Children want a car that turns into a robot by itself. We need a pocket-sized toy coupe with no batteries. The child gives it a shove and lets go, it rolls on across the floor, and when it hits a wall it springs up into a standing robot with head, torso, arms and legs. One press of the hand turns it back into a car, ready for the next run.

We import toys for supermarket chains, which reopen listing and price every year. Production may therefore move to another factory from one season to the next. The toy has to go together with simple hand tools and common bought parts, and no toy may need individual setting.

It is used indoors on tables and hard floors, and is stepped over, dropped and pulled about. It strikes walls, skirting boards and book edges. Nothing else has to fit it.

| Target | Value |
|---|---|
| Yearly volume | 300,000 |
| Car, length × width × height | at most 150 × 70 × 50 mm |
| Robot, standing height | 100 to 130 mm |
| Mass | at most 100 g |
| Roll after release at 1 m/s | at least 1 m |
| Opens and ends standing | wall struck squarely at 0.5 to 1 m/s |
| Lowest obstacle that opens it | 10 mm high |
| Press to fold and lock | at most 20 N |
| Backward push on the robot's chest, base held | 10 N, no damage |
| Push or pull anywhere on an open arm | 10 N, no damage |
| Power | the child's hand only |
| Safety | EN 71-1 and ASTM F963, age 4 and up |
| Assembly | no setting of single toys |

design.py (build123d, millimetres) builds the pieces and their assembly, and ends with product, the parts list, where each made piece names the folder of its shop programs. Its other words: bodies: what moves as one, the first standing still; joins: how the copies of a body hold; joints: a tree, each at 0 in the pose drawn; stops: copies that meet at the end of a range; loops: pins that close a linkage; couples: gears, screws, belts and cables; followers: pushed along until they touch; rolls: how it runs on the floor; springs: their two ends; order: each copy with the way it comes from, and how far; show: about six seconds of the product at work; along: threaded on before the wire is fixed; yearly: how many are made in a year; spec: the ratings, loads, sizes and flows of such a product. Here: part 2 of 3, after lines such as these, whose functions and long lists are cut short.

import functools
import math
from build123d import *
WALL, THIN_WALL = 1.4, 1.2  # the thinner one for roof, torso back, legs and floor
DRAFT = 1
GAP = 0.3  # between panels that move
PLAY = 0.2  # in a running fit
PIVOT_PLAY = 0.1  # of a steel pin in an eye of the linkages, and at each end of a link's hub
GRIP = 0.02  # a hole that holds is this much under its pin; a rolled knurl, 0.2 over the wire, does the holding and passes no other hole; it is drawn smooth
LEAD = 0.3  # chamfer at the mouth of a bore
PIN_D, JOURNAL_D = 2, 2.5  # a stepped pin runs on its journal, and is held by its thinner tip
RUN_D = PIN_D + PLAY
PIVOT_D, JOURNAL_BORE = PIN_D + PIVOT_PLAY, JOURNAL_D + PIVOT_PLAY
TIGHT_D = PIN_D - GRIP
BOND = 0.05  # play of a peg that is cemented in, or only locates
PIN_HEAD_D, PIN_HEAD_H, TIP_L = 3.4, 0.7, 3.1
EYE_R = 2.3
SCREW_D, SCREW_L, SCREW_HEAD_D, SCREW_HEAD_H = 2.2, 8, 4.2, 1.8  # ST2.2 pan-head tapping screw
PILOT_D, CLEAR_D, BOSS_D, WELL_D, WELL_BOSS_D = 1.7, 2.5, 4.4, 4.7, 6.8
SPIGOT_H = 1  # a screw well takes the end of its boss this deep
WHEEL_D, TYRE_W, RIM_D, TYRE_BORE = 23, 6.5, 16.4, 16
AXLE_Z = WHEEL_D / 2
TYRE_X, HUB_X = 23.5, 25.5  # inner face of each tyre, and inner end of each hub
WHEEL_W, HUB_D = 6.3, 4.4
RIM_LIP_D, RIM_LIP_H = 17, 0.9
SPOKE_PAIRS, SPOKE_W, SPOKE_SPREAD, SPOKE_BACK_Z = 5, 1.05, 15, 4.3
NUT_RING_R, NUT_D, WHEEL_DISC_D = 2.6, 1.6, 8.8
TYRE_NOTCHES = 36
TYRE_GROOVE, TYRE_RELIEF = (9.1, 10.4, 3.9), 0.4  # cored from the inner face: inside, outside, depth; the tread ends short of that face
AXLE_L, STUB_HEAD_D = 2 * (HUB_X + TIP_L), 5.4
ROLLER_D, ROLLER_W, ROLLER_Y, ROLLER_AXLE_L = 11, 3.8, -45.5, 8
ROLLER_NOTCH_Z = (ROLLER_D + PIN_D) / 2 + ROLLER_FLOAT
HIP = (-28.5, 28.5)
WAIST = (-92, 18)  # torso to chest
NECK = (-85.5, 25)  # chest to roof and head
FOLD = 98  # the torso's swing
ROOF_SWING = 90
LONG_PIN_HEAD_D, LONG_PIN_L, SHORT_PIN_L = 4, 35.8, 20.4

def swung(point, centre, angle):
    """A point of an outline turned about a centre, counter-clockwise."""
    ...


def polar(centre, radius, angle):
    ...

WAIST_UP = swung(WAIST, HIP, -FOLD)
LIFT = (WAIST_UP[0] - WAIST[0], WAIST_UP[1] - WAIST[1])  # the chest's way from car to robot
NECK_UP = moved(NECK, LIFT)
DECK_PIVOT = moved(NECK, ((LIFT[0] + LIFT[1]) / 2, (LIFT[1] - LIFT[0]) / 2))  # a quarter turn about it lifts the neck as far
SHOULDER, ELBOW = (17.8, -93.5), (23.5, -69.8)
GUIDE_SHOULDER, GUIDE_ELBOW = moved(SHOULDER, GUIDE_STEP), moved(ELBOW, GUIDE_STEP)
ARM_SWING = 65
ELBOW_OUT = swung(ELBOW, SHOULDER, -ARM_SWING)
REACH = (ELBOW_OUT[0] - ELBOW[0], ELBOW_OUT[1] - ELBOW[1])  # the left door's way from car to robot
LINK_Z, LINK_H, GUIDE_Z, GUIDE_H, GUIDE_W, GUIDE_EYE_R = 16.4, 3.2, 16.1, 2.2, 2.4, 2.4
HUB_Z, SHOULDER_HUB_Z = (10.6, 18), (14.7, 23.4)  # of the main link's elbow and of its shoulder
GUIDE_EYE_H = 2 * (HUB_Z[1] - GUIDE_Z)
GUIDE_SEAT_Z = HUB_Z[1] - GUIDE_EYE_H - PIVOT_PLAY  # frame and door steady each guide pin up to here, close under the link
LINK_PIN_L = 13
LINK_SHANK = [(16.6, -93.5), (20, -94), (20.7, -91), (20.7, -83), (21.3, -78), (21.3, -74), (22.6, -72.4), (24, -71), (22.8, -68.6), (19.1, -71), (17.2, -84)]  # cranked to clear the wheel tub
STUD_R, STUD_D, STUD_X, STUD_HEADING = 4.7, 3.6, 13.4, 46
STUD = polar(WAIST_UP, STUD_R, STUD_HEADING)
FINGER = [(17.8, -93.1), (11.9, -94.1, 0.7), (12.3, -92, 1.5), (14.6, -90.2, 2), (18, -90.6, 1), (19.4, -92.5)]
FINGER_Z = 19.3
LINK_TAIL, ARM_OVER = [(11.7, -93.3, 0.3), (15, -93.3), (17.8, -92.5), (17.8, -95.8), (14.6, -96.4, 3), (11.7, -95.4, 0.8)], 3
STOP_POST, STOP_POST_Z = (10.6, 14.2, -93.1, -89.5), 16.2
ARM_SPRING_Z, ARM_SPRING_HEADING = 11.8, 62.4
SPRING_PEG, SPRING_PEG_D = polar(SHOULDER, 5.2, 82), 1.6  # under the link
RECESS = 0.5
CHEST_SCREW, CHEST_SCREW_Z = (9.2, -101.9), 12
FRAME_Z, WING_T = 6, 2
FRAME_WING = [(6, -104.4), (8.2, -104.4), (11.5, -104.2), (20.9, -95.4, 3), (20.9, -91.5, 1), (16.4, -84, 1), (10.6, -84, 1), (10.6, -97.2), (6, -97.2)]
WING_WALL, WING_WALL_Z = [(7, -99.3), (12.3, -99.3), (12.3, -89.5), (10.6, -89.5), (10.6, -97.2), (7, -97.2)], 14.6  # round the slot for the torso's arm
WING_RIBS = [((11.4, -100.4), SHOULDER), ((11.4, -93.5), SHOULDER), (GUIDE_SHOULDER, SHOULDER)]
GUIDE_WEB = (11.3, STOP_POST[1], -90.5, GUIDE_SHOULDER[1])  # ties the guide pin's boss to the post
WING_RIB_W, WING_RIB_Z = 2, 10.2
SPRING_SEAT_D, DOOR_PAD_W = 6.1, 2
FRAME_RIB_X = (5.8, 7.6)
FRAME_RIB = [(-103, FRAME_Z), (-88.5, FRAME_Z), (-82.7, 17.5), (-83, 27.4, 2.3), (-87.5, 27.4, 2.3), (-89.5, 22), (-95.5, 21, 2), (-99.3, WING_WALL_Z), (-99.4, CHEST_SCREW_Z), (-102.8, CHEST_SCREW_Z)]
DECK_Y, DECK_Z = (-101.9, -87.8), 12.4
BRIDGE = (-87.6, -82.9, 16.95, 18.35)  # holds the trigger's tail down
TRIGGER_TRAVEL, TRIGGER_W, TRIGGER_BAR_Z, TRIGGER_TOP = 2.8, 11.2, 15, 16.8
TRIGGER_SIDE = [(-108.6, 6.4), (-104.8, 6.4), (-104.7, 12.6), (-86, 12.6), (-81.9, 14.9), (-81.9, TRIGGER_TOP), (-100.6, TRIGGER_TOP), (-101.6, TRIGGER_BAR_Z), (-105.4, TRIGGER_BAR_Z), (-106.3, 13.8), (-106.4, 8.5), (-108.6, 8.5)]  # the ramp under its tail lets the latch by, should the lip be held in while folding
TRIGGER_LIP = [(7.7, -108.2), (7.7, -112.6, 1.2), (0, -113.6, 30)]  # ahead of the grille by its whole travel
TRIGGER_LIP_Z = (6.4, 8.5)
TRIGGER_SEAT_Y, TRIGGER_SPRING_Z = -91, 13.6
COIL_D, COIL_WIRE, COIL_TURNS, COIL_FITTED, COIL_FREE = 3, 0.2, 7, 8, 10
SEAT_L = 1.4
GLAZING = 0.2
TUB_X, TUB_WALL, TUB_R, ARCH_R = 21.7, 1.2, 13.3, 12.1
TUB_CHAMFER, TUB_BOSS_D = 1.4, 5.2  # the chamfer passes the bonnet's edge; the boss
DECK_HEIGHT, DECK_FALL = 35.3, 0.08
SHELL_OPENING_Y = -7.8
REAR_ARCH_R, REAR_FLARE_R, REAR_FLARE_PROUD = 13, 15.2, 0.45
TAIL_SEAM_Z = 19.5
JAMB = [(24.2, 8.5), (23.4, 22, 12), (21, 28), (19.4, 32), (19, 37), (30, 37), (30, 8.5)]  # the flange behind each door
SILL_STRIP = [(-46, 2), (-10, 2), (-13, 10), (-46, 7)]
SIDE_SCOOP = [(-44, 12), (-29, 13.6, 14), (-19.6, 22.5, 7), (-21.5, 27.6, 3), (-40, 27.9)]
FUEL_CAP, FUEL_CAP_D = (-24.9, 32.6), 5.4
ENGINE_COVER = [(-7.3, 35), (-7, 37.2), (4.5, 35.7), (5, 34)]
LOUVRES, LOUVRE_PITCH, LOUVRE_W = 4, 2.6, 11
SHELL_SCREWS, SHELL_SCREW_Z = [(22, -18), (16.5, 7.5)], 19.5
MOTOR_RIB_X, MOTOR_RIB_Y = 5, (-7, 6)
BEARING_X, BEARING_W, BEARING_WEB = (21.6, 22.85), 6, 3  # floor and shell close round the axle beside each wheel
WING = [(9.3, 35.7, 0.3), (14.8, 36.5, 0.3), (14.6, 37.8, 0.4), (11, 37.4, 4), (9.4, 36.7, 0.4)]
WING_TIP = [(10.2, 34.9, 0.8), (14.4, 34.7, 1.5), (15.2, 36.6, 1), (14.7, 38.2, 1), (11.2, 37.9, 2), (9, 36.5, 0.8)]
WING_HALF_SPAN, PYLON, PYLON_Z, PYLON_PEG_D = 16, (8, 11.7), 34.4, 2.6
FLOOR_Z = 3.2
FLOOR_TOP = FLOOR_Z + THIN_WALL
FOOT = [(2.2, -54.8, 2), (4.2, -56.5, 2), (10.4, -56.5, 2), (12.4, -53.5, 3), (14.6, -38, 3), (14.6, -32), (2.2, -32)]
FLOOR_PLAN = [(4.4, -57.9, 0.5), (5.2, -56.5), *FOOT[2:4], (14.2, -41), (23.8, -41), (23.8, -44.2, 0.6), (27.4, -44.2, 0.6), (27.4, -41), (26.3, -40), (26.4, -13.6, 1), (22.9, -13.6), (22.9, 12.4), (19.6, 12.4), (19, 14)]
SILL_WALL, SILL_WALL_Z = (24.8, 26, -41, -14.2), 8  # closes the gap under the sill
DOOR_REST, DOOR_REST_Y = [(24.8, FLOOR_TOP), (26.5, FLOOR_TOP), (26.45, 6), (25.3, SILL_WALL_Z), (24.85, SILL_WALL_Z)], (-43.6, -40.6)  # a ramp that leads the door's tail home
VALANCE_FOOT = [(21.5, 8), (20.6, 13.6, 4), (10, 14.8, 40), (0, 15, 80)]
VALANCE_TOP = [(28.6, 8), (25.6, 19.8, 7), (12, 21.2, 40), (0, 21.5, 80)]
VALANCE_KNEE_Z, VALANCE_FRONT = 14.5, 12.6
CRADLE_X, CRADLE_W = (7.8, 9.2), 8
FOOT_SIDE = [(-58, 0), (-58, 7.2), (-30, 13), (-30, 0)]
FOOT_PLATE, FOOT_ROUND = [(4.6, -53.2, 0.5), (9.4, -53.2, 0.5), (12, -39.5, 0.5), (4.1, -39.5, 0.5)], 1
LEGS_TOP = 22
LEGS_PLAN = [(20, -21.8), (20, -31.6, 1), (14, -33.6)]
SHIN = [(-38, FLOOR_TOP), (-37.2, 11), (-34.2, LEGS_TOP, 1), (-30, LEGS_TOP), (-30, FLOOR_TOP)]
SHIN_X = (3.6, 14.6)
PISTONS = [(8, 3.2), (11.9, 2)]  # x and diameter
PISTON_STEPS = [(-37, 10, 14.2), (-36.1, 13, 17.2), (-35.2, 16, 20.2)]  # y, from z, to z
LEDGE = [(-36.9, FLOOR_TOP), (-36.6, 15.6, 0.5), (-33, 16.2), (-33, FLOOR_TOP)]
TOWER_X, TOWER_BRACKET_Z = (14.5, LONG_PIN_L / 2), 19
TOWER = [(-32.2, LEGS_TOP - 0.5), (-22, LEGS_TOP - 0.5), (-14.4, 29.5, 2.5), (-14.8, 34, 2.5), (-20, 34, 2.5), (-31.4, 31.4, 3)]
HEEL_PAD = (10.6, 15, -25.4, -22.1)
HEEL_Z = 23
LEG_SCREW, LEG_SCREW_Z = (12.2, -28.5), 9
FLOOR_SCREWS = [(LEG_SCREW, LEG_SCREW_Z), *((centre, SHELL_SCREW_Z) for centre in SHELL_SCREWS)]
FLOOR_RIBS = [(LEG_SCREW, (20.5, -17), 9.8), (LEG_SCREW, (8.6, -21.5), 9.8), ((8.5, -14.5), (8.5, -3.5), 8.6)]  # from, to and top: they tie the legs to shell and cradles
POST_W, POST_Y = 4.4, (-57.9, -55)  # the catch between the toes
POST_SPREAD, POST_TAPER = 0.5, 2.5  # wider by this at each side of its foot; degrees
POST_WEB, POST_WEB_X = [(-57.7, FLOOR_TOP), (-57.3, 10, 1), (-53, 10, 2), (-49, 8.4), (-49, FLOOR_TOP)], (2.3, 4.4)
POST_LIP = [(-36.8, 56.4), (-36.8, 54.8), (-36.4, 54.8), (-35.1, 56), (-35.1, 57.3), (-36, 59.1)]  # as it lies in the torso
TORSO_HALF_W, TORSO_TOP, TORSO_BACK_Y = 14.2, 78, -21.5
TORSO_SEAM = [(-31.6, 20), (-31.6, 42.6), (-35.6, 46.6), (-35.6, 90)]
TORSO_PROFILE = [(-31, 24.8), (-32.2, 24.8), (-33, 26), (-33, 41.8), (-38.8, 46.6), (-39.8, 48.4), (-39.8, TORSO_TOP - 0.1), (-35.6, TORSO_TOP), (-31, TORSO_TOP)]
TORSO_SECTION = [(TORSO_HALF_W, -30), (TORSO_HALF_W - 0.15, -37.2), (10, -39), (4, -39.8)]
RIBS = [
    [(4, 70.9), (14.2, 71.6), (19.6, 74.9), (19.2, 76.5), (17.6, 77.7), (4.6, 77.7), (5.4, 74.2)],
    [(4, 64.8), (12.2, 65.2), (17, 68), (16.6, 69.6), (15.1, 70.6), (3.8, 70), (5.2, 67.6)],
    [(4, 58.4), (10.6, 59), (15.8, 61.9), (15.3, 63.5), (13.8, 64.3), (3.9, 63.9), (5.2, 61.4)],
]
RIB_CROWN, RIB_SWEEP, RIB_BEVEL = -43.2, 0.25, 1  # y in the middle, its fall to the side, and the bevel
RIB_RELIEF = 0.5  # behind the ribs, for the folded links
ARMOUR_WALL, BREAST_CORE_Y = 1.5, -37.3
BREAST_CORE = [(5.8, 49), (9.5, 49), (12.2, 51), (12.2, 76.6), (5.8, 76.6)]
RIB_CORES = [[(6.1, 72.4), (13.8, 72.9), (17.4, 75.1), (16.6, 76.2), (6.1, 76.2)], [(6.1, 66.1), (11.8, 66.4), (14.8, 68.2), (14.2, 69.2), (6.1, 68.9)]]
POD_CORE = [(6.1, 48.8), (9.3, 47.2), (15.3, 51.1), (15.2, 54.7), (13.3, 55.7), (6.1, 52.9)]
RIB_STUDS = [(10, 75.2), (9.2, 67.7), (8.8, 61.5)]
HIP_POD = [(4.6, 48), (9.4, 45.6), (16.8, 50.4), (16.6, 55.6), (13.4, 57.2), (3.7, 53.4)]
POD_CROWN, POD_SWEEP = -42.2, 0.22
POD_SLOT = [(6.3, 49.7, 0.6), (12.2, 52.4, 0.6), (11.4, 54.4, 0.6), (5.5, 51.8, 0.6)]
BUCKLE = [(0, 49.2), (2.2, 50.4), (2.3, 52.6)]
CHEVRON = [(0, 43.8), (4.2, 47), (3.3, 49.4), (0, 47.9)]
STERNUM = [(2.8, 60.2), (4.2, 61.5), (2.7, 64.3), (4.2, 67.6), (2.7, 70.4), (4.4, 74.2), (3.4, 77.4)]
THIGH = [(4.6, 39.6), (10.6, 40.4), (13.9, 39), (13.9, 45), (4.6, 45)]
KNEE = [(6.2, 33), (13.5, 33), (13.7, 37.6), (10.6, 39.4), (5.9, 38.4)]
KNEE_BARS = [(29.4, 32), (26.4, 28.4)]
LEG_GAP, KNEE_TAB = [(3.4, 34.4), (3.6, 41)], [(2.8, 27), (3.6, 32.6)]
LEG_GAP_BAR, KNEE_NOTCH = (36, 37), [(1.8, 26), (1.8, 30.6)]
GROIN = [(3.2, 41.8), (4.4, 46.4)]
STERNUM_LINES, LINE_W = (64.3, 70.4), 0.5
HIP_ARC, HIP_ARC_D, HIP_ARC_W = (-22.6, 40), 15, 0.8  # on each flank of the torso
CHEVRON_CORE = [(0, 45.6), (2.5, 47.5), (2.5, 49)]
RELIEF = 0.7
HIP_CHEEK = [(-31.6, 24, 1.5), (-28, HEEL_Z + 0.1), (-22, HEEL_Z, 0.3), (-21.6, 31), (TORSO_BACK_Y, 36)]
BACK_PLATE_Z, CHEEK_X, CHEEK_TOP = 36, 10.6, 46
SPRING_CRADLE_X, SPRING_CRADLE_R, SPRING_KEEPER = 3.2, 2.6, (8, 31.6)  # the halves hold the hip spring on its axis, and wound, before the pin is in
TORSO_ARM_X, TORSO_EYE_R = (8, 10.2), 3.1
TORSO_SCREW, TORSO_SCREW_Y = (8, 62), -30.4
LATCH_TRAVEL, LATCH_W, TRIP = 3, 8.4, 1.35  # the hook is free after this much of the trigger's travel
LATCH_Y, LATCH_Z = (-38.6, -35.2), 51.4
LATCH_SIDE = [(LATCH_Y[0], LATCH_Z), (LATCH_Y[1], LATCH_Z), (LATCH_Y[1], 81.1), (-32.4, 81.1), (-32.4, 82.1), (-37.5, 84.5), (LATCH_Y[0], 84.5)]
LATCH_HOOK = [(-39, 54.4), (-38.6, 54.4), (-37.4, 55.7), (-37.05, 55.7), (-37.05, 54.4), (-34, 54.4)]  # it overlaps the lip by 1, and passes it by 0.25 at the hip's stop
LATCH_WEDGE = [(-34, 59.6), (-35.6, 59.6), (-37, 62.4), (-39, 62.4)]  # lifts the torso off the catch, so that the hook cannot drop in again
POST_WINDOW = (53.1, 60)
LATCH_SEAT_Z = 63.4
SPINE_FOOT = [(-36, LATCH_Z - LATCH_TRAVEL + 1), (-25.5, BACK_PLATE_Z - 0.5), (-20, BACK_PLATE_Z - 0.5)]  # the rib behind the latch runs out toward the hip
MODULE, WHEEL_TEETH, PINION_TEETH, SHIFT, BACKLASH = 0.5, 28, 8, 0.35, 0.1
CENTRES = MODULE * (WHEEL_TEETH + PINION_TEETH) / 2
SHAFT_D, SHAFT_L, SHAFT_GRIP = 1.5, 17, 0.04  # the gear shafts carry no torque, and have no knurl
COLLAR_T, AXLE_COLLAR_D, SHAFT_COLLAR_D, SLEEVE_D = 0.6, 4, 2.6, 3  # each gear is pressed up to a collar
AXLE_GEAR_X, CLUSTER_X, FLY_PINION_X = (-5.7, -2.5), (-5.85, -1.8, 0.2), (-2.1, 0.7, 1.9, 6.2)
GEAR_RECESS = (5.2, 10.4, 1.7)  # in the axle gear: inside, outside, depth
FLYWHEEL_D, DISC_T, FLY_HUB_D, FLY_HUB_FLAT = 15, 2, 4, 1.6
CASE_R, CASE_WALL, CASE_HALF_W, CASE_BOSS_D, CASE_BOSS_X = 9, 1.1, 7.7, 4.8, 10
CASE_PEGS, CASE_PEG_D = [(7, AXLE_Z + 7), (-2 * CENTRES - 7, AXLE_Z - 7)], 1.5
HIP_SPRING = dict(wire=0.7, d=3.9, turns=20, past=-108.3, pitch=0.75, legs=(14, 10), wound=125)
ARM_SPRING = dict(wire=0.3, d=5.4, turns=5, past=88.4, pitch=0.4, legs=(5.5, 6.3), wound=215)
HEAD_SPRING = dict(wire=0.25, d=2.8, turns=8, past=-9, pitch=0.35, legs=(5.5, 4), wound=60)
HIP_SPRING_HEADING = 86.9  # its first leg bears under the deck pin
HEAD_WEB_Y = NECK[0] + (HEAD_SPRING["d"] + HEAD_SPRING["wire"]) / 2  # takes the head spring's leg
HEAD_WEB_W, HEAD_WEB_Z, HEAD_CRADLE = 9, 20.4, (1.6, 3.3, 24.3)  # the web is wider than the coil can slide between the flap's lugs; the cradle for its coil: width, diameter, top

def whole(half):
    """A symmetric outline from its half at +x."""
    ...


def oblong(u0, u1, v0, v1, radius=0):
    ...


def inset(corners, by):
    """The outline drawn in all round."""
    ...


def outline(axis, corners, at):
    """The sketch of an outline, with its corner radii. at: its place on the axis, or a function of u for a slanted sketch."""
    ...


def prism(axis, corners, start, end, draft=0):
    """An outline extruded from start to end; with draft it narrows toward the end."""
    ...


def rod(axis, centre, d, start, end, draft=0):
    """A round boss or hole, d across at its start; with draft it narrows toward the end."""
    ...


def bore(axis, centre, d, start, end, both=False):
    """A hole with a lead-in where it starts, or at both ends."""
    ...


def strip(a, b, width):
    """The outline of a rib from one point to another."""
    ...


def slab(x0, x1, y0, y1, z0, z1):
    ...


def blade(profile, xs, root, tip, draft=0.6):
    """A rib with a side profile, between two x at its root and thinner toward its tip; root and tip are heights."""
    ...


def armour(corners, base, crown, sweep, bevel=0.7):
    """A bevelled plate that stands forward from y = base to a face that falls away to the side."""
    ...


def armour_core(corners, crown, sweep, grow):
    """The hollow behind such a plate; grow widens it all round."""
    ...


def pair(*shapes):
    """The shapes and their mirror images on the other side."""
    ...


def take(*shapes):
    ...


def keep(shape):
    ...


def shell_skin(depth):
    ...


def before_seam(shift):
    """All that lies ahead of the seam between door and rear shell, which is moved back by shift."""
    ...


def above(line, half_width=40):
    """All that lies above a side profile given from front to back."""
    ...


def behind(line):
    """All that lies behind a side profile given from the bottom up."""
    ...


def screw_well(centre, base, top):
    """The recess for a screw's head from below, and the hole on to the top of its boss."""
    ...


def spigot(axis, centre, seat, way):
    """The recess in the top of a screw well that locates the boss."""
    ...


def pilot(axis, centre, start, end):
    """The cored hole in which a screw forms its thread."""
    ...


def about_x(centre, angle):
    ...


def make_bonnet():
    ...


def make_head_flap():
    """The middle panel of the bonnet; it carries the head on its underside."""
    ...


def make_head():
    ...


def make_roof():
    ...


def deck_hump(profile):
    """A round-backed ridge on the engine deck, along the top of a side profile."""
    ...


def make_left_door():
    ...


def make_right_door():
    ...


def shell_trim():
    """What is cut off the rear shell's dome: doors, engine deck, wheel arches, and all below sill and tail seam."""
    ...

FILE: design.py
def make_rear_shell():
    with BuildPart() as shell:
        add(shell_skin(0))
        # Flanks: arch flare, sill, air scoop and fuel cap
        add(pair(rod("x", (0, AXLE_Z), 2 * REAR_FLARE_R, 21, 33).fuse(prism("x", SILL_STRIP, 21, 33)) & shell_skin(-REAR_FLARE_PROUD)))
        take(*pair(prism("x", SIDE_SCOOP, 21, 33) - shell_skin(RECESS)))
        take(*pair(rod("x", FUEL_CAP, FUEL_CAP_D, 17, 33) - rod("x", FUEL_CAP, FUEL_CAP_D - 1.1, 16, 34) - shell_skin(GLAZING)))
        # Engine deck
        add(pair(deck_hump(ENGINE_COVER)))
        take(*[prism("z", oblong(-LOUVRE_W / 2, LOUVRE_W / 2, y, y + LOUVRE_PITCH / 2, 0.4), DECK_HEIGHT - DECK_FALL * y - RECESS, 40) for y in (SHELL_OPENING_Y + 2 + k * LOUVRE_PITCH for k in range(LOUVRES))])
        take(shell_skin(WALL).cut(*pair(prism("y", JAMB, -50, -25) & before_seam(WALL))), *shell_trim())
        # Inside: screw bosses, the ribs that hold the motor down, the upper halves of the axle's bearings, and sockets for the spoiler
        bosses = [rod("z", centre, BOSS_D, SHELL_SCREW_Z, 36, -0.6) for centre in SHELL_SCREWS]
        rib = prism("z", oblong(MOTOR_RIB_X - 0.5, MOTOR_RIB_X + 0.5, *MOTOR_RIB_Y), AXLE_Z + CASE_R, 36, -0.6)
        (inner, outer), half = BEARING_X, BEARING_W / 2
        tee = [(outer - 0.2, -half), (outer - 0.2, half), (inner, half), (inner, 0.5), (inner - BEARING_WEB, 0.5), (inner - BEARING_WEB, -0.5), (inner, -0.5), (inner, -half)]
        bearing = prism("z", tee, AXLE_Z + PIVOT_PLAY, 36, -0.6) - rod("x", (0, AXLE_Z), JOURNAL_D + 2 * PLAY, 0, 30)
        add(pair(*[part & shell_skin(WALL / 2) for part in (*bosses, rib, bearing)], rod("z", PYLON, 2 * PYLON_PEG_D, PYLON_Z - 4, PYLON_Z, -DRAFT)))
        take(*pair(*[pilot("z", centre, SHELL_SCREW_Z, SHELL_SCREW_Z + 11.5) for centre in SHELL_SCREWS]))
        take(*pair(rod("z", PYLON, PYLON_PEG_D + BOND, PYLON_Z - 5, 37), rod("z", PYLON, BOSS_D - 0.4, PYLON_Z, 37)))
    return shell.part


def make_spoiler():
    with BuildPart() as spoiler:
        add(prism("x", WING, 0.5 - WING_HALF_SPAN, WING_HALF_SPAN - 0.5))
        add(pair(blade(WING_TIP, (WING_HALF_SPAN - WALL, WING_HALF_SPAN), 39, 34)))
        add(pair(prism("z", oblong(PYLON[0] - 1.6, PYLON[0] + 1.6, PYLON[1] - 1.8, PYLON[1] + 1.8, 1.3), PYLON_Z, 36.6, -DRAFT)))
        add(pair(rod("z", PYLON, PYLON_PEG_D, PYLON_Z, PYLON_Z - 3.4)))
    return spoiler.part


def valance(depth):
    """The tub of the rear bumper, depth below its outside."""
    foot, top = whole(VALANCE_FOOT), whole(VALANCE_TOP)
    return Solid.make_loft([outline("z", inset(foot, depth * 1.15), FLOOR_Z + depth), outline("z", inset(top, depth * 1.15 + 0.3), VALANCE_KNEE_Z), outline("z", inset(top, depth * 1.15), TAIL_SEAM_Z - 0.1 + depth / 10)], ruled=True)


def behind_wheels():
    return prism("x", [(VALANCE_FRONT, 0), (30, 0), (30, 25), (VALANCE_FRONT + 0.4, 25)], -40, 40)


def notch(y, d):
    """A seat at axle height that opens upward, with a lead-in."""
    r = d / 2
    return prism("x", [(y - r, AXLE_Z), (y + r, AXLE_Z), (y + r + 1, AXLE_Z + 3), (y - r - 1, AXLE_Z + 3)], 0, 30) + rod("x", (y, AXLE_Z), d, 0, 30)


def make_floor():
    with BuildPart() as floor:
        add(prism("z", whole(FLOOR_PLAN), FLOOR_TOP, FLOOR_Z, 3))
        add((valance(0) - valance(THIN_WALL)) & behind_wheels())
        add(pair(prism("z", oblong(*SILL_WALL), FLOOR_TOP, SILL_WALL_Z, DRAFT), prism("y", DOOR_REST, -50, -30) & prism("z", oblong(20, 30, *DOOR_REST_Y), FLOOR_TOP, SILL_WALL_Z, DRAFT)))
        # Ribs, and bosses for the screws into rear shell and legs
        add(pair(*[prism("z", strip(a, b, THIN_WALL), FLOOR_TOP, top, 0.6) for a, b, top in FLOOR_RIBS]))
        add(pair(*[rod("z", centre, WELL_BOSS_D + 0.3, FLOOR_TOP, top + SPIGOT_H, 0.7) for centre, top in FLOOR_SCREWS]))
        take(*pair(*[hole for centre, top in FLOOR_SCREWS for hole in (*screw_well(centre, FLOOR_Z, top), spigot("z", centre, top, 1))]))
        # Cradles for the motor's bosses
        for y in (0, -2 * CENTRES):
            stand = prism("z", oblong(*CRADLE_X, y - CRADLE_W / 2, y + CRADLE_W / 2), FLOOR_TOP, AXLE_Z + 1, 0.6)
            add(pair(stand - notch(y, CASE_BOSS_D)))
        # The lower halves of the axle's bearings; their noses take its end play
        stand = prism("z", oblong(*BEARING_X, -BEARING_W / 2, BEARING_W / 2), FLOOR_TOP, AXLE_Z, 0.6)
        nose = rod("x", (0, AXLE_Z), TUB_BOSS_D, sum(BEARING_X) / 2, HUB_X - PLAY) & slab(0, 30, -5, 5, 0, AXLE_Z)
        add(pair(stand + nose - notch(0, JOURNAL_D + 2 * PLAY)))
        take(slab(-CRADLE_X[0], CRADLE_X[0], -2 * CENTRES - CASE_R - PLAY, CASE_R + PLAY, 0, FLOOR_TOP + 1))
        take(slab(-POST_W / 2, POST_W / 2, ROLLER_Y - ROLLER_D / 2 - 0.6, ROLLER_Y + ROLLER_D / 2 + 0.6, 0, FLOOR_TOP + 1))
    return floor.part


def legs_room(depth):
    """The hollow of the legs, depth under their outside; it is open below and behind."""
    low = FLOOR_TOP - 1
    block = prism("z", inset(whole([(LEGS_PLAN[0][0], -15), *LEGS_PLAN[1:]]), depth), low, LEGS_TOP - depth, DRAFT)
    sole = prism("z", inset(FOOT[:5] + [(x, y + 3) for x, y in FOOT[5:]], depth), low, 13, DRAFT) & prism("x", inset(FOOT_SIDE, depth), 0, 20)
    shin = blade(inset([(SHIN[0][0], 0), *SHIN[1:3], (-27, LEGS_TOP), (-27, 0)], depth), (SHIN_X[0] + depth, SHIN_X[1] - depth), low, LEGS_TOP, DRAFT)
    ledge = prism("x", inset([(LEDGE[0][0] - 0.1, 0), LEDGE[1], (-27, LEDGE[2][1]), (-27, 0)], depth), -SHIN_X[1] / 2, SHIN_X[1] / 2)
    return block.fuse(ledge, *pair(sole, shin))


def post_profile():
    """The catch between the toes; its lip points back, toward the roller's slot."""
    return [(POST_Y[0], FLOOR_TOP), (POST_Y[1], FLOOR_TOP), *(swung(p, HIP, FOLD) for p in POST_LIP)]


def foot():
    with BuildPart() as shoe:
        add(prism("z", FOOT, FLOOR_TOP, 14, 3) & prism("x", FOOT_SIDE, 0, 20))
        fillet(shoe.faces().sort_by(Axis.Z)[-1].edges(), FOOT_ROUND)
    return shoe.part


def make_legs():
    with BuildPart() as legs:
        add(prism("z", whole(LEGS_PLAN), FLOOR_TOP, LEGS_TOP, DRAFT))
        # Shins with their pistons, and the ledge between them
        add(pair(blade(SHIN, SHIN_X, FLOOR_TOP, LEGS_TOP + 1, DRAFT)))
        for y, low, high in PISTON_STEPS:
            add(pair(*[rod("z", (x, y + d / 2 - 0.9), d, low - 1, high, 2) for x, d in PISTONS]))
        add(prism("x", LEDGE, -SHIN_X[0] - 0.5, SHIN_X[0] + 0.5))
        # Feet with their top plates, and the catch
        add(pair(foot()))
        add(pair(prism("z", FOOT_PLATE, 6, 13) & prism("x", [(y, z + RECESS) for y, z in FOOT_SIDE], 0, 20)))
        add(blade(post_profile(), (-POST_W / 2 - POST_SPREAD, POST_W / 2 + POST_SPREAD), FLOOR_TOP, 20, POST_TAPER))
        add(pair(blade(POST_WEB, POST_WEB_X, FLOOR_TOP, 11)))
        bracket = prism("z", oblong(HEEL_PAD[0], 30, -40, -10), TOWER_BRACKET_Z, LEGS_TOP, -DRAFT)
        take(legs_room(THIN_WALL).cut(*pair(bracket, rod("z", LEG_SCREW, BOSS_D, LEG_SCREW_Z, LEGS_TOP, -0.6))))
        take(*pair(pilot("z", LEG_SCREW, LEG_SCREW_Z, LEG_SCREW_Z + 10)))
        # Bearing notches for the roller, closed by the floor
        take(prism("x", oblong(ROLLER_Y - RUN_D / 2, ROLLER_Y + RUN_D / 2, 0, ROLLER_NOTCH_Z, 1), -4.4, 4.4))
        # Towers for hip pin and deck pin, and pads for the torso's heels
        add(pair(blade(TOWER, TOWER_X, LEGS_TOP - 1, 35)))
        add(pair(prism("z", oblong(*HEEL_PAD), LEGS_TOP, HEEL_Z, 3)))
        take(*pair(*[bore("x", centre, JOURNAL_D - GRIP, TOWER_X[1] - 0.1, 0) for centre in (HIP, DECK_PIVOT)]))
    return legs.part


def make_roller():
    with BuildPart() as roller:
        Cylinder(ROLLER_D / 2, ROLLER_W)
        fillet(roller.edges().filter_by(GeomType.CIRCLE), 1)
        Cylinder(PIN_D / 2, ROLLER_AXLE_L)
    return roller.part


def latch_channel():
    """The room behind the breastplate, in which the latch slides."""
    half = LATCH_W / 2 + PLAY
    return prism("y", oblong(-half, half, LATCH_Z - LATCH_TRAVEL, TORSO_TOP + 2), LATCH_Y[0] - PLAY / 2, -34, -DRAFT)


def breast_cores(grow=0):
    plates = [*(armour_core(core, RIB_CROWN, RIB_SWEEP, grow) for core in RIB_CORES), armour_core(POD_CORE, POD_CROWN + RELIEF / 2, POD_SWEEP, grow)]
    return [*pair(prism("y", BREAST_CORE, -35, BREAST_CORE_Y, 5), *plates), prism("y", inset(whole(CHEVRON_CORE), -grow), -33, LATCH_Y[0] + GAP - grow, 2)]


def make_torso_front():
    seam = TORSO_SEAM[-1][0]
    with BuildPart() as front:
        add(prism("x", TORSO_PROFILE, -20, 20) & prism("z", whole(TORSO_SECTION), 20, 80))
        # Ribs, hip pods, buckle and breastbone
        add(pair(*[armour(rib, seam - RIB_RELIEF, RIB_CROWN, RIB_SWEEP, RIB_BEVEL) for rib in RIBS]))
        take(*pair(*[rod("y", stud, 1.8, RIB_CROWN + RIB_SWEEP * stud[0] + 0.45, -45) - rod("y", stud, 0.9, -36, -46) for stud in RIB_STUDS]))
        add(pair(armour(HIP_POD, seam, POD_CROWN, POD_SWEEP)))
        take(*pair(Solid.extrude(Face(outline("y", POD_SLOT, lambda x: POD_CROWN + POD_SWEEP * x + RELIEF)), (0, -3, 0))))
        add(armour(whole(BUCKLE), -38, -41, 0, 0.4))
        add(armour(whole(CHEVRON), -33.5, -40.5, 0, 0.4))
        add(armour(whole(STERNUM), -39, -40.7, 0, 0.5))
        take(*[slab(-3, 3, -42, -40.4, z - LINE_W / 2, z + LINE_W / 2) for z in STERNUM_LINES])
        # Groin, thighs, knees and the bars below them
        add(prism("y", whole(GROIN), -32, -40, DRAFT) & prism("x", [(y - RELIEF, z) for y, z in TORSO_PROFILE], -10, 10))
        add(pair(armour(KNEE, -32, -33 - RELIEF, 0, 0.4), armour(THIGH, -32, -33.5, 0, 0.3)))
        add(pair(*[armour(oblong(6.4, 13.2, *bar), -32, -33.6, 0, 0.3) for bar in KNEE_BARS]))
        add(armour(whole(KNEE_TAB), -32, -33.5, 0, 0.3) - prism("y", whole(KNEE_NOTCH), -31, -35))
        take(behind(TORSO_SEAM), prism("y", whole(LEG_GAP), -30, -36) - slab(-5, 5, -32.7, -29, *LEG_GAP_BAR))
        # Inside: latch channel, cores, spring seat, the window for the catch, and two screw bosses
        take(latch_channel(), *breast_cores())
        add(prism("y", oblong(-1.3, 1.3, LATCH_SEAT_Z, LATCH_SEAT_Z + SEAT_L), LATCH_Y[0] - 0.5, LATCH_Y[1] - 0.1))
        take(slab(-POST_W / 2 - 0.5, POST_W / 2 + 0.5, -42, -37, *POST_WINDOW))
        add(pair(rod("y", TORSO_SCREW, BOSS_D, TORSO_SCREW_Y, -38, -0.6)))
        take(*pair(pilot("y", TORSO_SCREW, TORSO_SCREW_Y, TORSO_SCREW_Y - SCREW_L - 1)))
        # Two forks that cradle the hip spring
        (y, z), r, low = HIP, SPRING_CRADLE_R, TORSO_PROFILE[0][1]
        fork = prism("y", oblong(SPRING_CRADLE_X - 0.6, SPRING_CRADLE_X + 0.6, low, 2 * z - low), TORSO_SEAM[0][0], y + r / 2, 0.6)
        add(pair(fork - rod("x", HIP, 2 * r, 0, 10) - slab(0, 10, y, 0, z - r, z + r)))
    return front.part


def torso_room():
    """The hollow of the torso's back, open to the front and at the hips."""
    half, (wide, low) = TORSO_HALF_W - THIN_WALL, SPRING_KEEPER
    plate = prism("y", whole([(wide, low), (wide, BACK_PLATE_Z), (20, BACK_PLATE_Z), (20, 80)]), TORSO_BACK_Y - THIN_WALL, -10)
    return prism("y", whole([(CHEEK_X, 15), (CHEEK_X, BACK_PLATE_Z + 1), (half, CHEEK_TOP), (half, TORSO_TOP - WALL)]), -37, -15, 0.7) - plate


def stud():
    """A thick peg with a round end."""
    with BuildPart() as peg:
        add(rod("x", STUD, STUD_D, TORSO_ARM_X[1] - 0.5, STUD_X + STUD_D / 2))
        fillet(peg.edges().filter_by(GeomType.CIRCLE).sort_by(Axis.X)[-1], STUD_D / 2 - 0.01)
    return peg.part


def make_torso_back():
    seam = TORSO_SEAM[-1][0]
    with BuildPart() as back:
        add(prism("x", [*HIP_CHEEK, (TORSO_BACK_Y, TORSO_TOP + 1), (seam, TORSO_TOP + 1), *TORSO_SEAM[2:0:-1]], -20, 20))
        keep(prism("y", oblong(-TORSO_HALF_W, TORSO_HALF_W, 15, TORSO_TOP, 1), seam, -20, 0.7))
        # Hollow, with the spine that holds the latch in and stops the catch, and two screw wells
        spine = prism("y", oblong(-0.55, 0.55, BACK_PLATE_Z - 1, TORSO_TOP), LATCH_Y[1] + PLAY / 2, -22, -0.6) & above(SPINE_FOOT)
        take(torso_room().cut(spine, *pair(rod("y", TORSO_SCREW, WELL_BOSS_D, TORSO_SCREW_Y - SPIGOT_H, -22, -DRAFT))))
        take(*pair(rod("y", TORSO_SCREW, WELL_D, TORSO_SCREW_Y + WALL, -20, -0.7), rod("y", TORSO_SCREW, CLEAR_D, TORSO_SCREW_Y - 0.1, TORSO_SCREW_Y + WALL), spigot("y", TORSO_SCREW, TORSO_SCREW_Y, -1)))
        take(slab(-LATCH_W / 2 - PLAY, LATCH_W / 2 + PLAY, -37, LATCH_Y[1] + PLAY / 2, 70, 80))
        # The rib that shuts the hip spring in, and the arc on each flank
        add(prism("y", oblong(-0.7, 0.7, HIP[1] - 1.5, BACK_PLATE_Z), HIP_CHEEK[2][0], HIP[0] + SPRING_CRADLE_R, 0.6))
        arc = rod("x", HIP_ARC, HIP_ARC_D, TORSO_HALF_W - GAP, 20) - rod("x", HIP_ARC, HIP_ARC_D - 2 * HIP_ARC_W, 0, 30)
        take(*pair(arc & slab(0, 20, -40, TORSO_BACK_Y - 1, BACK_PLATE_Z - 2, 60)))
        # Arms up to the chest, each with the stud that swings a shoulder
        (y, z), r = WAIST_UP, TORSO_EYE_R
        arm = prism("x", [(y - r - 1.4, TORSO_TOP - 0.6), (y + r + 0.4, TORSO_TOP - 0.6), (y + r, z + r, r), (y - r, z + r, r)], 7, 11)
        web = prism("x", strip(WAIST_UP, STUD, STUD_D), 7, 11)
        add(pair(arm.fuse(web, rod("x", STUD, STUD_D + 0.2, 7, 11)) & prism("y", oblong(*TORSO_ARM_X, 70, 105), -35, -22, 0.6)))
        add(pair(stud()))
        take(*pair(bore("x", HIP, JOURNAL_BORE, TORSO_HALF_W - 0.1, 0), bore("x", WAIST_UP, TIGHT_D, TORSO_ARM_X[1] - 0.05, 0)))
    return back.part


def make_latch():
    with BuildPart() as latch:
        add(prism("x", LATCH_SIDE, -5, 5) & prism("y", oblong(-LATCH_W / 2, LATCH_W / 2, 40, 90), LATCH_Y[0], -30, 0.6))
        take(prism("x", LATCH_HOOK + LATCH_WEDGE, -POST_W / 2 - 0.4, POST_W / 2 + 0.4))
        take(slab(-COIL_D / 2 - PLAY, COIL_D / 2 + PLAY, -40, -30, LATCH_SEAT_Z, LATCH_SEAT_Z + SEAT_L + COIL_FITTED))
    return latch.part

def make_chest_frame():
    inner, outer = FRAME_RIB_X
    guide_seat, shoulder_seat = HUB_Z[0] - PIVOT_PLAY, SHOULDER_HUB_Z[0] - PIVOT_PLAY
    with BuildPart() as frame:
        # Wings, boxed in by a wall and ribs; the post stops the arm when open, the pad the door when shut
        add(pair(prism("z", FRAME_WING, FRAME_Z, FRAME_Z + WING_T, DRAFT)))
        add(pair(prism("z", WING_WALL, FRAME_Z, WING_WALL_Z, 0.6), prism("z", oblong(*STOP_POST), FRAME_Z, STOP_POST_Z, 0.6)))
        add(pair(*[prism("z", strip(a, b, WING_RIB_W), FRAME_Z, WING_RIB_Z, 0.6) for a, b in WING_RIBS]))
        add(pair(prism("z", strip(SHOULDER, (TUB_X, SHOULDER[1]), DOOR_PAD_W), FRAME_Z, WING_RIB_Z, 0.6)))
        # Two ribs for waist pin and neck pin, tied by the trigger's deck and a bridge
        lean = 0.2
        add(pair(prism("x", FRAME_RIB, 0, 10) & prism("y", [(inner + 0.08, FRAME_Z), (outer + lean, FRAME_Z), (outer - 0.05, 28), (inner + lean, 28), (inner, DECK_Z - WALL / 2)], -110, -80)))
        add([slab(-inner - 0.5, inner + 0.5, *DECK_Y, DECK_Z - WALL, DECK_Z), slab(-inner - 0.5, inner + 0.5, *BRIDGE)])
        take(*pair(*[bore("x", centre, PIVOT_D, outer + 0.05, 0) for centre in (WAIST, NECK)]))
        # Trough and seat for the trigger's spring; cradle and web for the head's
        take(rod("y", (0, TRIGGER_SPRING_Z), COIL_D + PLAY, -110, TRIGGER_SEAT_Y))
        add(slab(-1.3, 1.3, TRIGGER_SEAT_Y, TRIGGER_SEAT_Y + SEAT_L, DECK_Z, TRIGGER_BAR_Z))
        wide, d, top = HEAD_CRADLE
        add(prism("z", oblong(-wide / 2, wide / 2, *BRIDGE[:2]), BRIDGE[3], top, 0.6) - rod("x", NECK, d, -5, 5))
        add(slab(-HEAD_WEB_W / 2, HEAD_WEB_W / 2, HEAD_WEB_Y, BRIDGE[1], BRIDGE[3], HEAD_WEB_Z))
        # A boss under each link, with the seat of the arm spring, and the screw wells
        add(pair(rod("z", SHOULDER, SPRING_SEAT_D, FRAME_Z, ARM_SPRING_Z - GAP, DRAFT), rod("z", SHOULDER, BOSS_D + 0.4, FRAME_Z, shoulder_seat, DRAFT)))
        add(pair(rod("z", GUIDE_SHOULDER, BOSS_D + 0.6, FRAME_Z, GUIDE_SEAT_Z, DRAFT), prism("z", oblong(*GUIDE_WEB), FRAME_Z, GUIDE_SEAT_Z, 0.6)))
        take(*pair(bore("z", SHOULDER, TIGHT_D, FRAME_Z, FRAME_Z + TIP_L), rod("z", SHOULDER, TIGHT_D, FRAME_Z + TIP_L, shoulder_seat, -0.6)))
        take(*pair(rod("z", GUIDE_SHOULDER, JOURNAL_D + BOND + 2 * LEAD, GUIDE_SEAT_Z, GUIDE_SEAT_Z - LEAD, 45), rod("z", GUIDE_SHOULDER, JOURNAL_D + BOND, GUIDE_SEAT_Z - LEAD, guide_seat, 0.6)))
        take(*pair(rod("z", GUIDE_SHOULDER, TIGHT_D, guide_seat, FRAME_Z), rod("z", GUIDE_SHOULDER, CLEAR_D, guide_seat - TIP_L, 0, -DRAFT)))
        add(pair(rod("z", CHEST_SCREW, WELL_BOSS_D, FRAME_Z, CHEST_SCREW_Z, 0.6)))
        take(*pair(*screw_well(CHEST_SCREW, FRAME_Z, CHEST_SCREW_Z)))
    return frame.part


def trigger_pocket():
    """A groove that is open behind, so that the trigger slides in over its spring and the spring's seat."""
    return prism("z", oblong(-COIL_D / 2 - PLAY, COIL_D / 2 + PLAY, TRIGGER_SEAT_Y - COIL_FITTED - 0.03, -78), DECK_Z, TRIGGER_SPRING_Z + COIL_D / 2 + PLAY, 0.6)


def make_trigger():
    with BuildPart() as trigger:
        add(prism("x", TRIGGER_SIDE, -8, 8) & prism("z", oblong(-TRIGGER_W / 2, TRIGGER_W / 2, -110, -80), TRIGGER_LIP_Z[0], TRIGGER_TOP + 1, 0.6))
        add(prism("z", whole(TRIGGER_LIP), *TRIGGER_LIP_Z))
        take(trigger_pocket(), *pair(prism("z", oblong(LATCH_W / 2, 8, -110, -78), TRIGGER_BAR_Z, TRIGGER_TOP + 1, -DRAFT)))
    return trigger.part


def link_tail():
    """As it lies in the car."""
    return [swung(p, SHOULDER, ARM_SWING) for p in LINK_TAIL]


def make_left_link():
    with BuildPart() as link:
        add([prism("z", part, LINK_Z, LINK_Z + LINK_H / 2, DRAFT) for part in (LINK_SHANK, link_tail())])
        mirror(about=Plane.XY.offset(LINK_Z))
        # Elbow hub, and shoulder hub with its finger and the peg for the spring
        add([rod("z", centre, 2 * EYE_R, LINK_Z, end, DRAFT) for centre, ends in ((ELBOW, HUB_Z), (SHOULDER, SHOULDER_HUB_Z)) for end in ends])
        add(prism("z", FINGER, FINGER_Z, SHOULDER_HUB_Z[1]))
        add(prism("z", FINGER, LINK_Z, FINGER_Z) & prism("z", LINK_SHANK, LINK_Z, FINGER_Z, DRAFT))
        add(rod("z", SPRING_PEG, SPRING_PEG_D, ARM_SPRING_Z - RECESS, LINK_Z))
        take(bore("z", ELBOW, PIVOT_D, *HUB_Z, both=True), bore("z", SHOULDER, PIVOT_D, *SHOULDER_HUB_Z, both=True))
    return link.part


def make_right_link():
    with BuildPart() as link:
        add(make_left_link())
        mirror(about=Plane.YZ, mode=Mode.REPLACE)
    return link.part


def make_guide_link():
    length, ends = math.dist(SHOULDER, ELBOW), (-GUIDE_EYE_H / 2, GUIDE_EYE_H / 2)
    with BuildPart() as link:
        add(prism("z", oblong(0, length, -GUIDE_W / 2, GUIDE_W / 2), 0, GUIDE_H / 2, DRAFT))
        mirror(about=Plane.XY)
        add([rod("z", (x, 0), 2 * GUIDE_EYE_R, 0, end, DRAFT) for x in (0, length) for end in ends])
        take(*[bore("z", (x, 0), JOURNAL_BORE, *ends, both=True) for x in (0, length)])
    return link.part


def make_wheel():
    """Its axis is z, from the inner edge of the rim outward."""
    face, disc, hub = WHEEL_W - 0.2, WHEEL_W - 0.6, HUB_X - TYRE_X
    with BuildPart() as wheel:
        with BuildSketch(Plane.XZ):
            r, lip = RIM_D / 2, WHEEL_W - RIM_LIP_H
            Polygon((r - 1, 0), (r - 0.3, 0), (r - 0.03, 0.5), (r + 0.03, lip), (RIM_LIP_D / 2, lip), (RIM_LIP_D / 2 - 0.1, WHEEL_W), (r - 0.7, WHEEL_W), (r - 1.05, SPOKE_BACK_Z), align=None)
            Polygon((0, hub), (HUB_D / 2, hub), (HUB_D / 2 + 0.05, SPOKE_BACK_Z), (WHEEL_DISC_D / 2, SPOKE_BACK_Z), (WHEEL_DISC_D / 2, disc - 0.3), (3.6, disc), (0.9, disc), (0.7, disc + 0.3), (0, disc + 0.3), align=None)
        revolve(axis=Axis.Z)
        # Five forked spokes, and a nut at the root of each
        for turn in range(0, 360, 360 // SPOKE_PAIRS):
            for side in (1, -1):
                root, tip = polar((0, 0), 3.7, turn + side * (SPOKE_SPREAD - 1)), polar((0, 0), RIM_D / 2 - 0.5, turn + side * SPOKE_SPREAD)
                ends = [polar(p, SPOKE_W / 2, turn + side * SPOKE_SPREAD + way) for p, way in ((root, 90), (tip, 90), (tip, -90), (root, -90))]
                add(prism("z", ends, SPOKE_BACK_Z, face, DRAFT))
        with BuildSketch(Plane.XY.offset(disc)):
            with PolarLocations(NUT_RING_R, SPOKE_PAIRS):
                Circle(NUT_D / 2 + 0.15)
                RegularPolygon(NUT_D / 2 - 0.25, 6, mode=Mode.SUBTRACT)
        extrude(amount=-0.3, mode=Mode.SUBTRACT)
        take(rod("z", (0, 0), TIGHT_D, hub, hub + TIP_L + 0.1), rod("z", (0, 0), PIN_D + 0.2, hub, hub + LEAD, 25))
    return wheel.part


def make_tyre():
    r, seat = WHEEL_D / 2, TYRE_BORE / 2
    lip, (inside, outside, deep) = WHEEL_W - RIM_LIP_H, TYRE_GROOVE
    with BuildPart() as tyre:
        groove = [(inside - 0.1, 0), (inside, deep, 0.5), (outside, deep, 0.5), (outside + 0.1, TYRE_RELIEF)]
        section = [(seat, 0), *groove, (r, TYRE_RELIEF, 0.4), (r, TYRE_W, 1), (RIM_LIP_D / 2 + 0.1, TYRE_W), (RIM_LIP_D / 2 + 0.05, lip), (seat, lip)]
        revolve(Face(outline("y", section, 0)), axis=Axis.Z)
        with BuildSketch(Plane.XY.offset(TYRE_W)):
            with PolarLocations(r, TYRE_NOTCHES, 180 / TYRE_NOTCHES):
                Rectangle(0.6, 0.7)
        extrude(amount=-2.4, mode=Mode.SUBTRACT)
    return tyre.part


def gear_outline(teeth, shift):
    """Involute teeth of 20 degrees; the first points along +x."""
    pitch_r, pressure = MODULE * teeth / 2, math.radians(20)
    base_r, root_r, tip_r = pitch_r * math.cos(pressure), pitch_r - MODULE * (1.25 - shift), pitch_r + MODULE * (min(1 + shift, 1.2))
    involute = lambda r: math.tan(a := math.acos(min(base_r / r, 1))) - a
    thick = MODULE * (math.pi / 2 + 2 * shift * math.tan(pressure)) - BACKLASH / 2
    half = lambda r: math.degrees(thick / 2 / pitch_r + involute(pitch_r) - involute(r))
    start = max(base_r, root_r)
    radii, edges = (start, (start + tip_r) / 2, tip_r), []
    for k in range(teeth):
        at = lambda r, side, k=k: polar((0, 0), r, 360 * k / teeth + side * half(r))
        edges += [Edge.make_three_point_arc(*(at(r, side) for r in radii)) for side in (-1, 1)]
        edges += [Edge.make_line(at(tip_r, -1), at(tip_r, 1)), Edge.make_line(at(root_r, 1), at(root_r, -1, k + 1))]
        if start > root_r:
            edges += [Edge.make_line(at(root_r, side), at(start, side)) for side in (-1, 1)]
    return Face(Wire(edges))


def teeth(count, start, end):
    """A gear's body along z."""
    return Solid.extrude(Pos(0, 0, start) * gear_outline(count, SHIFT if count == PINION_TEETH else -SHIFT), (0, 0, end - start))


def make_axle_gear():
    with BuildPart() as gear:
        add(teeth(WHEEL_TEETH, *AXLE_GEAR_X))
        (inside, outside, deep), back = GEAR_RECESS, AXLE_GEAR_X[0]
        take(rod("z", (0, 0), outside, back, back + deep, 3) - rod("z", (0, 0), inside, back, back + deep, -3))
        take(bore("z", (0, 0), JOURNAL_D - GRIP, *AXLE_GEAR_X))
    return gear.part


def make_cluster_gear():
    with BuildPart() as gear:
        add([teeth(PINION_TEETH, *CLUSTER_X[:2]), teeth(WHEEL_TEETH, *CLUSTER_X[1:])])
        take(bore("z", (0, 0), SHAFT_D - SHAFT_GRIP, CLUSTER_X[0], 10))
    return gear.part


def make_flywheel_pinion():
    start, collar, seat, end = FLY_PINION_X
    with BuildPart() as pinion:
        add([rod("z", (0, 0), SLEEVE_D, start, CLUSTER_X[0], 0.6), teeth(PINION_TEETH, start, collar), rod("z", (0, 0), 6, collar, seat)])
        add(rod("z", (0, 0), FLY_HUB_D, seat, end) - slab(FLY_HUB_FLAT, 3, -3, 3, seat, end))
        chamfer(pinion.faces().sort_by(Axis.Z)[-1].edges(), LEAD)
        take(bore("z", (0, 0), SHAFT_D - SHAFT_GRIP, CLUSTER_X[0], 10))
    return pinion.part


def make_flywheel_disc():
    with BuildPart() as disc:
        with BuildSketch():
            Circle((FLY_HUB_D - GRIP) / 2)
            split(bisect_by=Plane.YZ.offset(FLY_HUB_FLAT - GRIP / 2), keep=Keep.BOTTOM)
        hole = extrude(amount=DISC_T, mode=Mode.PRIVATE)
        Cylinder(FLYWHEEL_D / 2, DISC_T, align=(Align.CENTER, Align.CENTER, Align.MIN))
        take(hole)
    return disc.part


def case_outline():
    """Square at the two pegs, round elsewhere."""
    front, low, high = -2 * CENTRES - CASE_R, AXLE_Z - CASE_R, AXLE_Z + CASE_R
    return [(front, low, 2), (CASE_R, low, 8.5), (CASE_R, high, 2), (front, high, 8.5)]


def case_room(side):
    """The gears' room in the half on that side."""
    front, r = -2 * CENTRES, CASE_R - CASE_WALL
    room = prism("x", inset(case_outline(), CASE_WALL), 0, side * (CASE_HALF_W - CASE_WALL), 0.6)
    return room.cut(*[rod("x", peg, 3.6, 0, side * CASE_HALF_W, -0.6) for peg in CASE_PEGS])


def case_half(side):
    with BuildPart() as half:
        add(prism("x", case_outline(), 0, side * CASE_HALF_W, 0.6))
        add([rod("x", (-k * CENTRES, AXLE_Z), CASE_BOSS_D, side * CASE_HALF_W, side * CASE_BOSS_X) for k in range(3)])
        wall = side * (CASE_HALF_W - CASE_WALL)
        take(case_room(side), bore("x", (0, AXLE_Z), JOURNAL_D + PLAY, wall, side * CASE_BOSS_X))
        take(*[bore("x", (-k * CENTRES, AXLE_Z), SHAFT_D + 0.15, wall, side * (SHAFT_L / 2 + 0.15)) for k in (1, 2)])
    return half.part


def make_motor_case():
    with BuildPart() as case:
        add(case_half(-1))
        take(*[bore("x", peg, CASE_PEG_D + BOND, 0, -4.5) for peg in CASE_PEGS])
    return case.part


def make_motor_lid():
    with BuildPart() as lid:
        add(case_half(1))
        add([rod("x", peg, CASE_PEG_D, 0, -2.9) for peg in CASE_PEGS])
        chamfer(lid.edges().group_by(Axis.X)[0], LEAD)
    return lid.part


def pin_profile(*steps, head=None):
    """(radius, z) of a pin from z = 0 down to its chamfered tip. steps: the diameter and length of each; head: its diameter, above z = 0."""
    side, z = [], 0
    for d, length in steps:
        side += [(d / 2, z), (d / 2, z - length)]
        z -= length
    (first, _), (last, _) = side[0], side[-1]
    top = [(head / 2 - 0.3, PIN_HEAD_H), (head / 2, PIN_HEAD_H - 0.3), (head / 2, 0), side[0]] if head else [(0.7 * first, 0), (first, -0.3 * first)]
    return [(0, top[0][1]), *top, *side[1:-1], (last, z + 0.3 * last), (0.7 * last, z), (0, z)]


TIP = (PIN_D, TIP_L)
GUIDE_JOURNAL_L, STUB_JOURNAL_L = HUB_Z[1] - HUB_Z[0] + 2 * PIVOT_PLAY, HUB_X - TUB_X + PIVOT_PLAY
PIN_PROFILES = {
    "long_pin": pin_profile((JOURNAL_D, LONG_PIN_L), head=LONG_PIN_HEAD_D),
    "short_pin": pin_profile((PIN_D, SHORT_PIN_L), head=PIN_HEAD_D),
    "link_pin": pin_profile((PIN_D, LINK_PIN_L), head=PIN_HEAD_D),
    "guide_pin": pin_profile((JOURNAL_D, GUIDE_JOURNAL_L), TIP, head=LONG_PIN_HEAD_D),
    "stub_axle": pin_profile((JOURNAL_D, STUB_JOURNAL_L), TIP, head=STUB_HEAD_D),
    "rear_axle": pin_profile(TIP, (JOURNAL_D, HUB_X - AXLE_GEAR_X[0]), (AXLE_COLLAR_D, COLLAR_T), (JOURNAL_D, HUB_X + AXLE_GEAR_X[0] - COLLAR_T), TIP),
    "gear_shaft": pin_profile((SHAFT_D, SHAFT_L / 2 - CLUSTER_X[0]), (SHAFT_COLLAR_D, COLLAR_T), (SHAFT_D, SHAFT_L / 2 + CLUSTER_X[0] - COLLAR_T)),
}


def turned(profile):
    with BuildPart() as piece:
        with BuildSketch(Plane.XZ):
            Polygon(*profile, align=None)
        revolve(axis=Axis.Z)
    return piece.part


def make_long_pin():
    return turned(PIN_PROFILES["long_pin"])


def make_short_pin():
    return turned(PIN_PROFILES["short_pin"])


def make_link_pin():
    return turned(PIN_PROFILES["link_pin"])


def make_guide_pin():
    return turned(PIN_PROFILES["guide_pin"])


def make_stub_axle():
    return turned(PIN_PROFILES["stub_axle"])


def make_rear_axle():
    return turned(PIN_PROFILES["rear_axle"])


def make_gear_shaft():
    return turned(PIN_PROFILES["gear_shaft"])


def make_screw():
    # Thread and cross recess are drawn plain
    r, head = SCREW_D / 2, SCREW_HEAD_D / 2
    with BuildPart() as screw:
        add(turned([(0, SCREW_HEAD_H), (1.4, SCREW_HEAD_H), (head, 1), (head, 0), (r, 0), (r, 1.8 - SCREW_L), (0.2, -SCREW_L), (0, -SCREW_L)]))
        with BuildSketch(Plane.XY.offset(SCREW_HEAD_H)):
            Rectangle(2.2, 0.5)
            Rectangle(0.5, 2.2)
        extrude(amount=-1, mode=Mode.SUBTRACT)
    return screw.part


def make_return_spring():
    # An open coil at its fitted length, drawn as a tube
    with BuildPart() as spring:
        with BuildSketch():
            Circle(COIL_D / 2)
            Circle(COIL_D / 2 - COIL_WIRE, mode=Mode.SUBTRACT)
        extrude(amount=COIL_FITTED)
    return spring.part


def spring_ends(spring, hand=1):
    """Of a torsion spring wound from the angle 0, up z if right-hand and down z if left-hand (-1): where each leg leaves the coil, and its tip."""
    r, angle = spring["d"] / 2, 360 * spring["turns"] + spring["past"]
    first, last = Vector(r, 0, 0), Vector(*polar((0, 0), r, angle), hand * spring["pitch"] * angle / 360)
    return [(first, first + Vector(0, -spring["legs"][0], 0)), (last, last + Vector(*polar((0, 0), spring["legs"][1], angle + 90)))]


def torsion_spring(spring):
    # The turns are drawn as one sleeve
    r, wire, angle = spring["d"] / 2, spring["wire"], 360 * spring["turns"] + spring["past"]
    with BuildPart() as piece:
        with BuildSketch(Plane.XZ):
            with Locations((r, spring["pitch"] * angle / 720)):
                SlotCenterToCenter(spring["pitch"] * angle / 360, wire + 0.02, rotation=90)
        revolve(axis=Axis.Z)
        add([Solid.make_cylinder(wire / 2, (tip - root).length, Plane(root, z_dir=tip - root)) for root, tip in spring_ends(spring)])
    return piece.part


def make_hip_spring():
    return torsion_spring(HIP_SPRING)


def make_arm_spring():
    return torsion_spring(ARM_SPRING)


def make_left_arm_spring():
    """Wound left-hand, down z."""
    with BuildPart() as spring:
        add(make_arm_spring())
        mirror(about=Plane.XY, mode=Mode.REPLACE)
    return spring.part


def make_head_spring():
    return torsion_spring(HEAD_SPRING)


# Places in the standing robot
CHEST = Pos(0, *LIFT)
ROOF = about_x(DECK_PIVOT, -ROOF_SWING)
HEAD = CHEST * about_x(NECK, -ROOF_SWING)
SIDES = (1, -1)  # left, right
ALONG_X = Location(Plane((0, 0, 0), x_dir=(0, 1, 0), z_dir=(1, 0, 0)))  # z of a piece lies along +x


def outward(side, x, y, z, turn=0):
    """z of a piece points outward on that side."""
    return Pos(side * x, y, z) * Rot(0, side * 90, 0) * Rot(0, 0, turn)


def door_place(side):
    return CHEST * Pos(side * REACH[0], REACH[1], 0)


def link_place(side):
    pivot = Pos(side * SHOULDER[0], SHOULDER[1])
    return CHEST * pivot * Rot(0, 0, -side * ARM_SWING) * pivot.inverse()


def guide_place(side):
    heading = math.degrees(math.atan2(ELBOW_OUT[1] - SHOULDER[1], side * (ELBOW_OUT[0] - SHOULDER[0])))
    return CHEST * Pos(side * GUIDE_SHOULDER[0], GUIDE_SHOULDER[1], GUIDE_Z) * Rot(0, 0, heading)


def coil_length(spring):
    return spring["pitch"] * (spring["turns"] + spring["past"] / 360)


def arm_spring_place(side):
    """The two are handed, so that on each side the upper leg lies at the root of the link's peg, and the lower one deep beside the frame's wall."""
    return CHEST * Pos(side * SHOULDER[0], SHOULDER[1], ARM_SPRING_Z + coil_length(ARM_SPRING)) * Rot(0, 0 if side > 0 else 180, 0) * Rot(0, 0, ARM_SPRING_HEADING)


def gear_place(stage, turn=0):
    """stage: 0 the axle, 1 the cluster, 2 the flywheel."""
    return Pos(0, -stage * CENTRES, AXLE_Z) * ALONG_X * Rot(0, 0, turn)


HIP_SPRING_PLACE = Pos(-coil_length(HIP_SPRING) / 2, *HIP) * ALONG_X * Rot(0, 0, HIP_SPRING_HEADING)
HEAD_SPRING_PLACE = Pos(-coil_length(HEAD_SPRING) / 2, *NECK_UP) * ALONG_X
LATCH_SPRING_PLACE = Pos(0, sum(LATCH_Y) / 2, LATCH_SEAT_Z + SEAT_L)
TRIGGER_SPRING_PLACE = CHEST * Pos(0, TRIGGER_SEAT_Y, TRIGGER_SPRING_Z) * Rot(90, 0, 0)
UPSIDE_DOWN = Rot(180, 0, 0)

if __name__ == "__main__":
    floor, legs, rear_shell, spoiler, roller = make_floor(), make_legs(), make_rear_shell(), make_spoiler(), make_roller()
    torso_front, torso_back, latch = make_torso_front(), make_torso_back(), make_latch()
    bonnet, chest_frame, trigger, roof, head_flap, head = make_bonnet(), make_chest_frame(), make_trigger(), make_roof(), make_head_flap(), make_head()
    left_door, right_door, left_link, right_link, guide_link = make_left_door(), make_right_door(), make_left_link(), make_right_link(), make_guide_link()
    wheel, tyre, rear_axle, stub_axle = make_wheel(), make_tyre(), make_rear_axle(), make_stub_axle()
    motor_case, motor_lid, gear_shaft, flywheel_disc = make_motor_case(), make_motor_lid(), make_gear_shaft(), make_flywheel_disc()
    axle_gear, cluster_gear, flywheel_pinion = make_axle_gear(), make_cluster_gear(), make_flywheel_pinion()
    long_pin, short_pin, link_pin, guide_pin, screw = make_long_pin(), make_short_pin(), make_link_pin(), make_guide_pin(), make_screw()
    hip_spring, head_spring, return_spring = make_hip_spring(), make_head_spring(), make_return_spring()
    left_arm_spring, arm_spring = make_left_arm_spring(), make_arm_spring()
    here = Location((0, 0, 0))
    assembly = Compound(children=[
        here * floor,  # Floor-1
        here * legs,  # Legs-1
        here * rear_shell,  # Rear shell-1
        here * spoiler,  # Spoiler-1
        outward(1, 0, ROLLER_Y, ROLLER_D / 2) * roller,  # Roller-1
        here * motor_case,  # Motor case-1
        here * motor_lid,  # Motor lid-1
        outward(1, AXLE_L / 2, 0, AXLE_Z) * rear_axle,  # Rear axle-1
        gear_place(0, 180 / WHEEL_TEETH) * axle_gear,  # Axle gear-1
        gear_place(1) * cluster_gear,  # Cluster gear-1
        gear_place(2, 180 / PINION_TEETH) * flywheel_pinion,  # Flywheel pinion-1
        *[gear_place(2, 180 / PINION_TEETH) * Pos(0, 0, FLY_PINION_X[2] + k * DISC_T) * flywheel_disc for k in range(2)],  # Flywheel disc
        *[gear_place(stage) * Pos(0, 0, SHAFT_L / 2) * gear_shaft for stage in (1, 2)],  # Gear shaft
        *[outward(s, TYRE_X, 0, AXLE_Z) * wheel for s in SIDES],  # Wheel
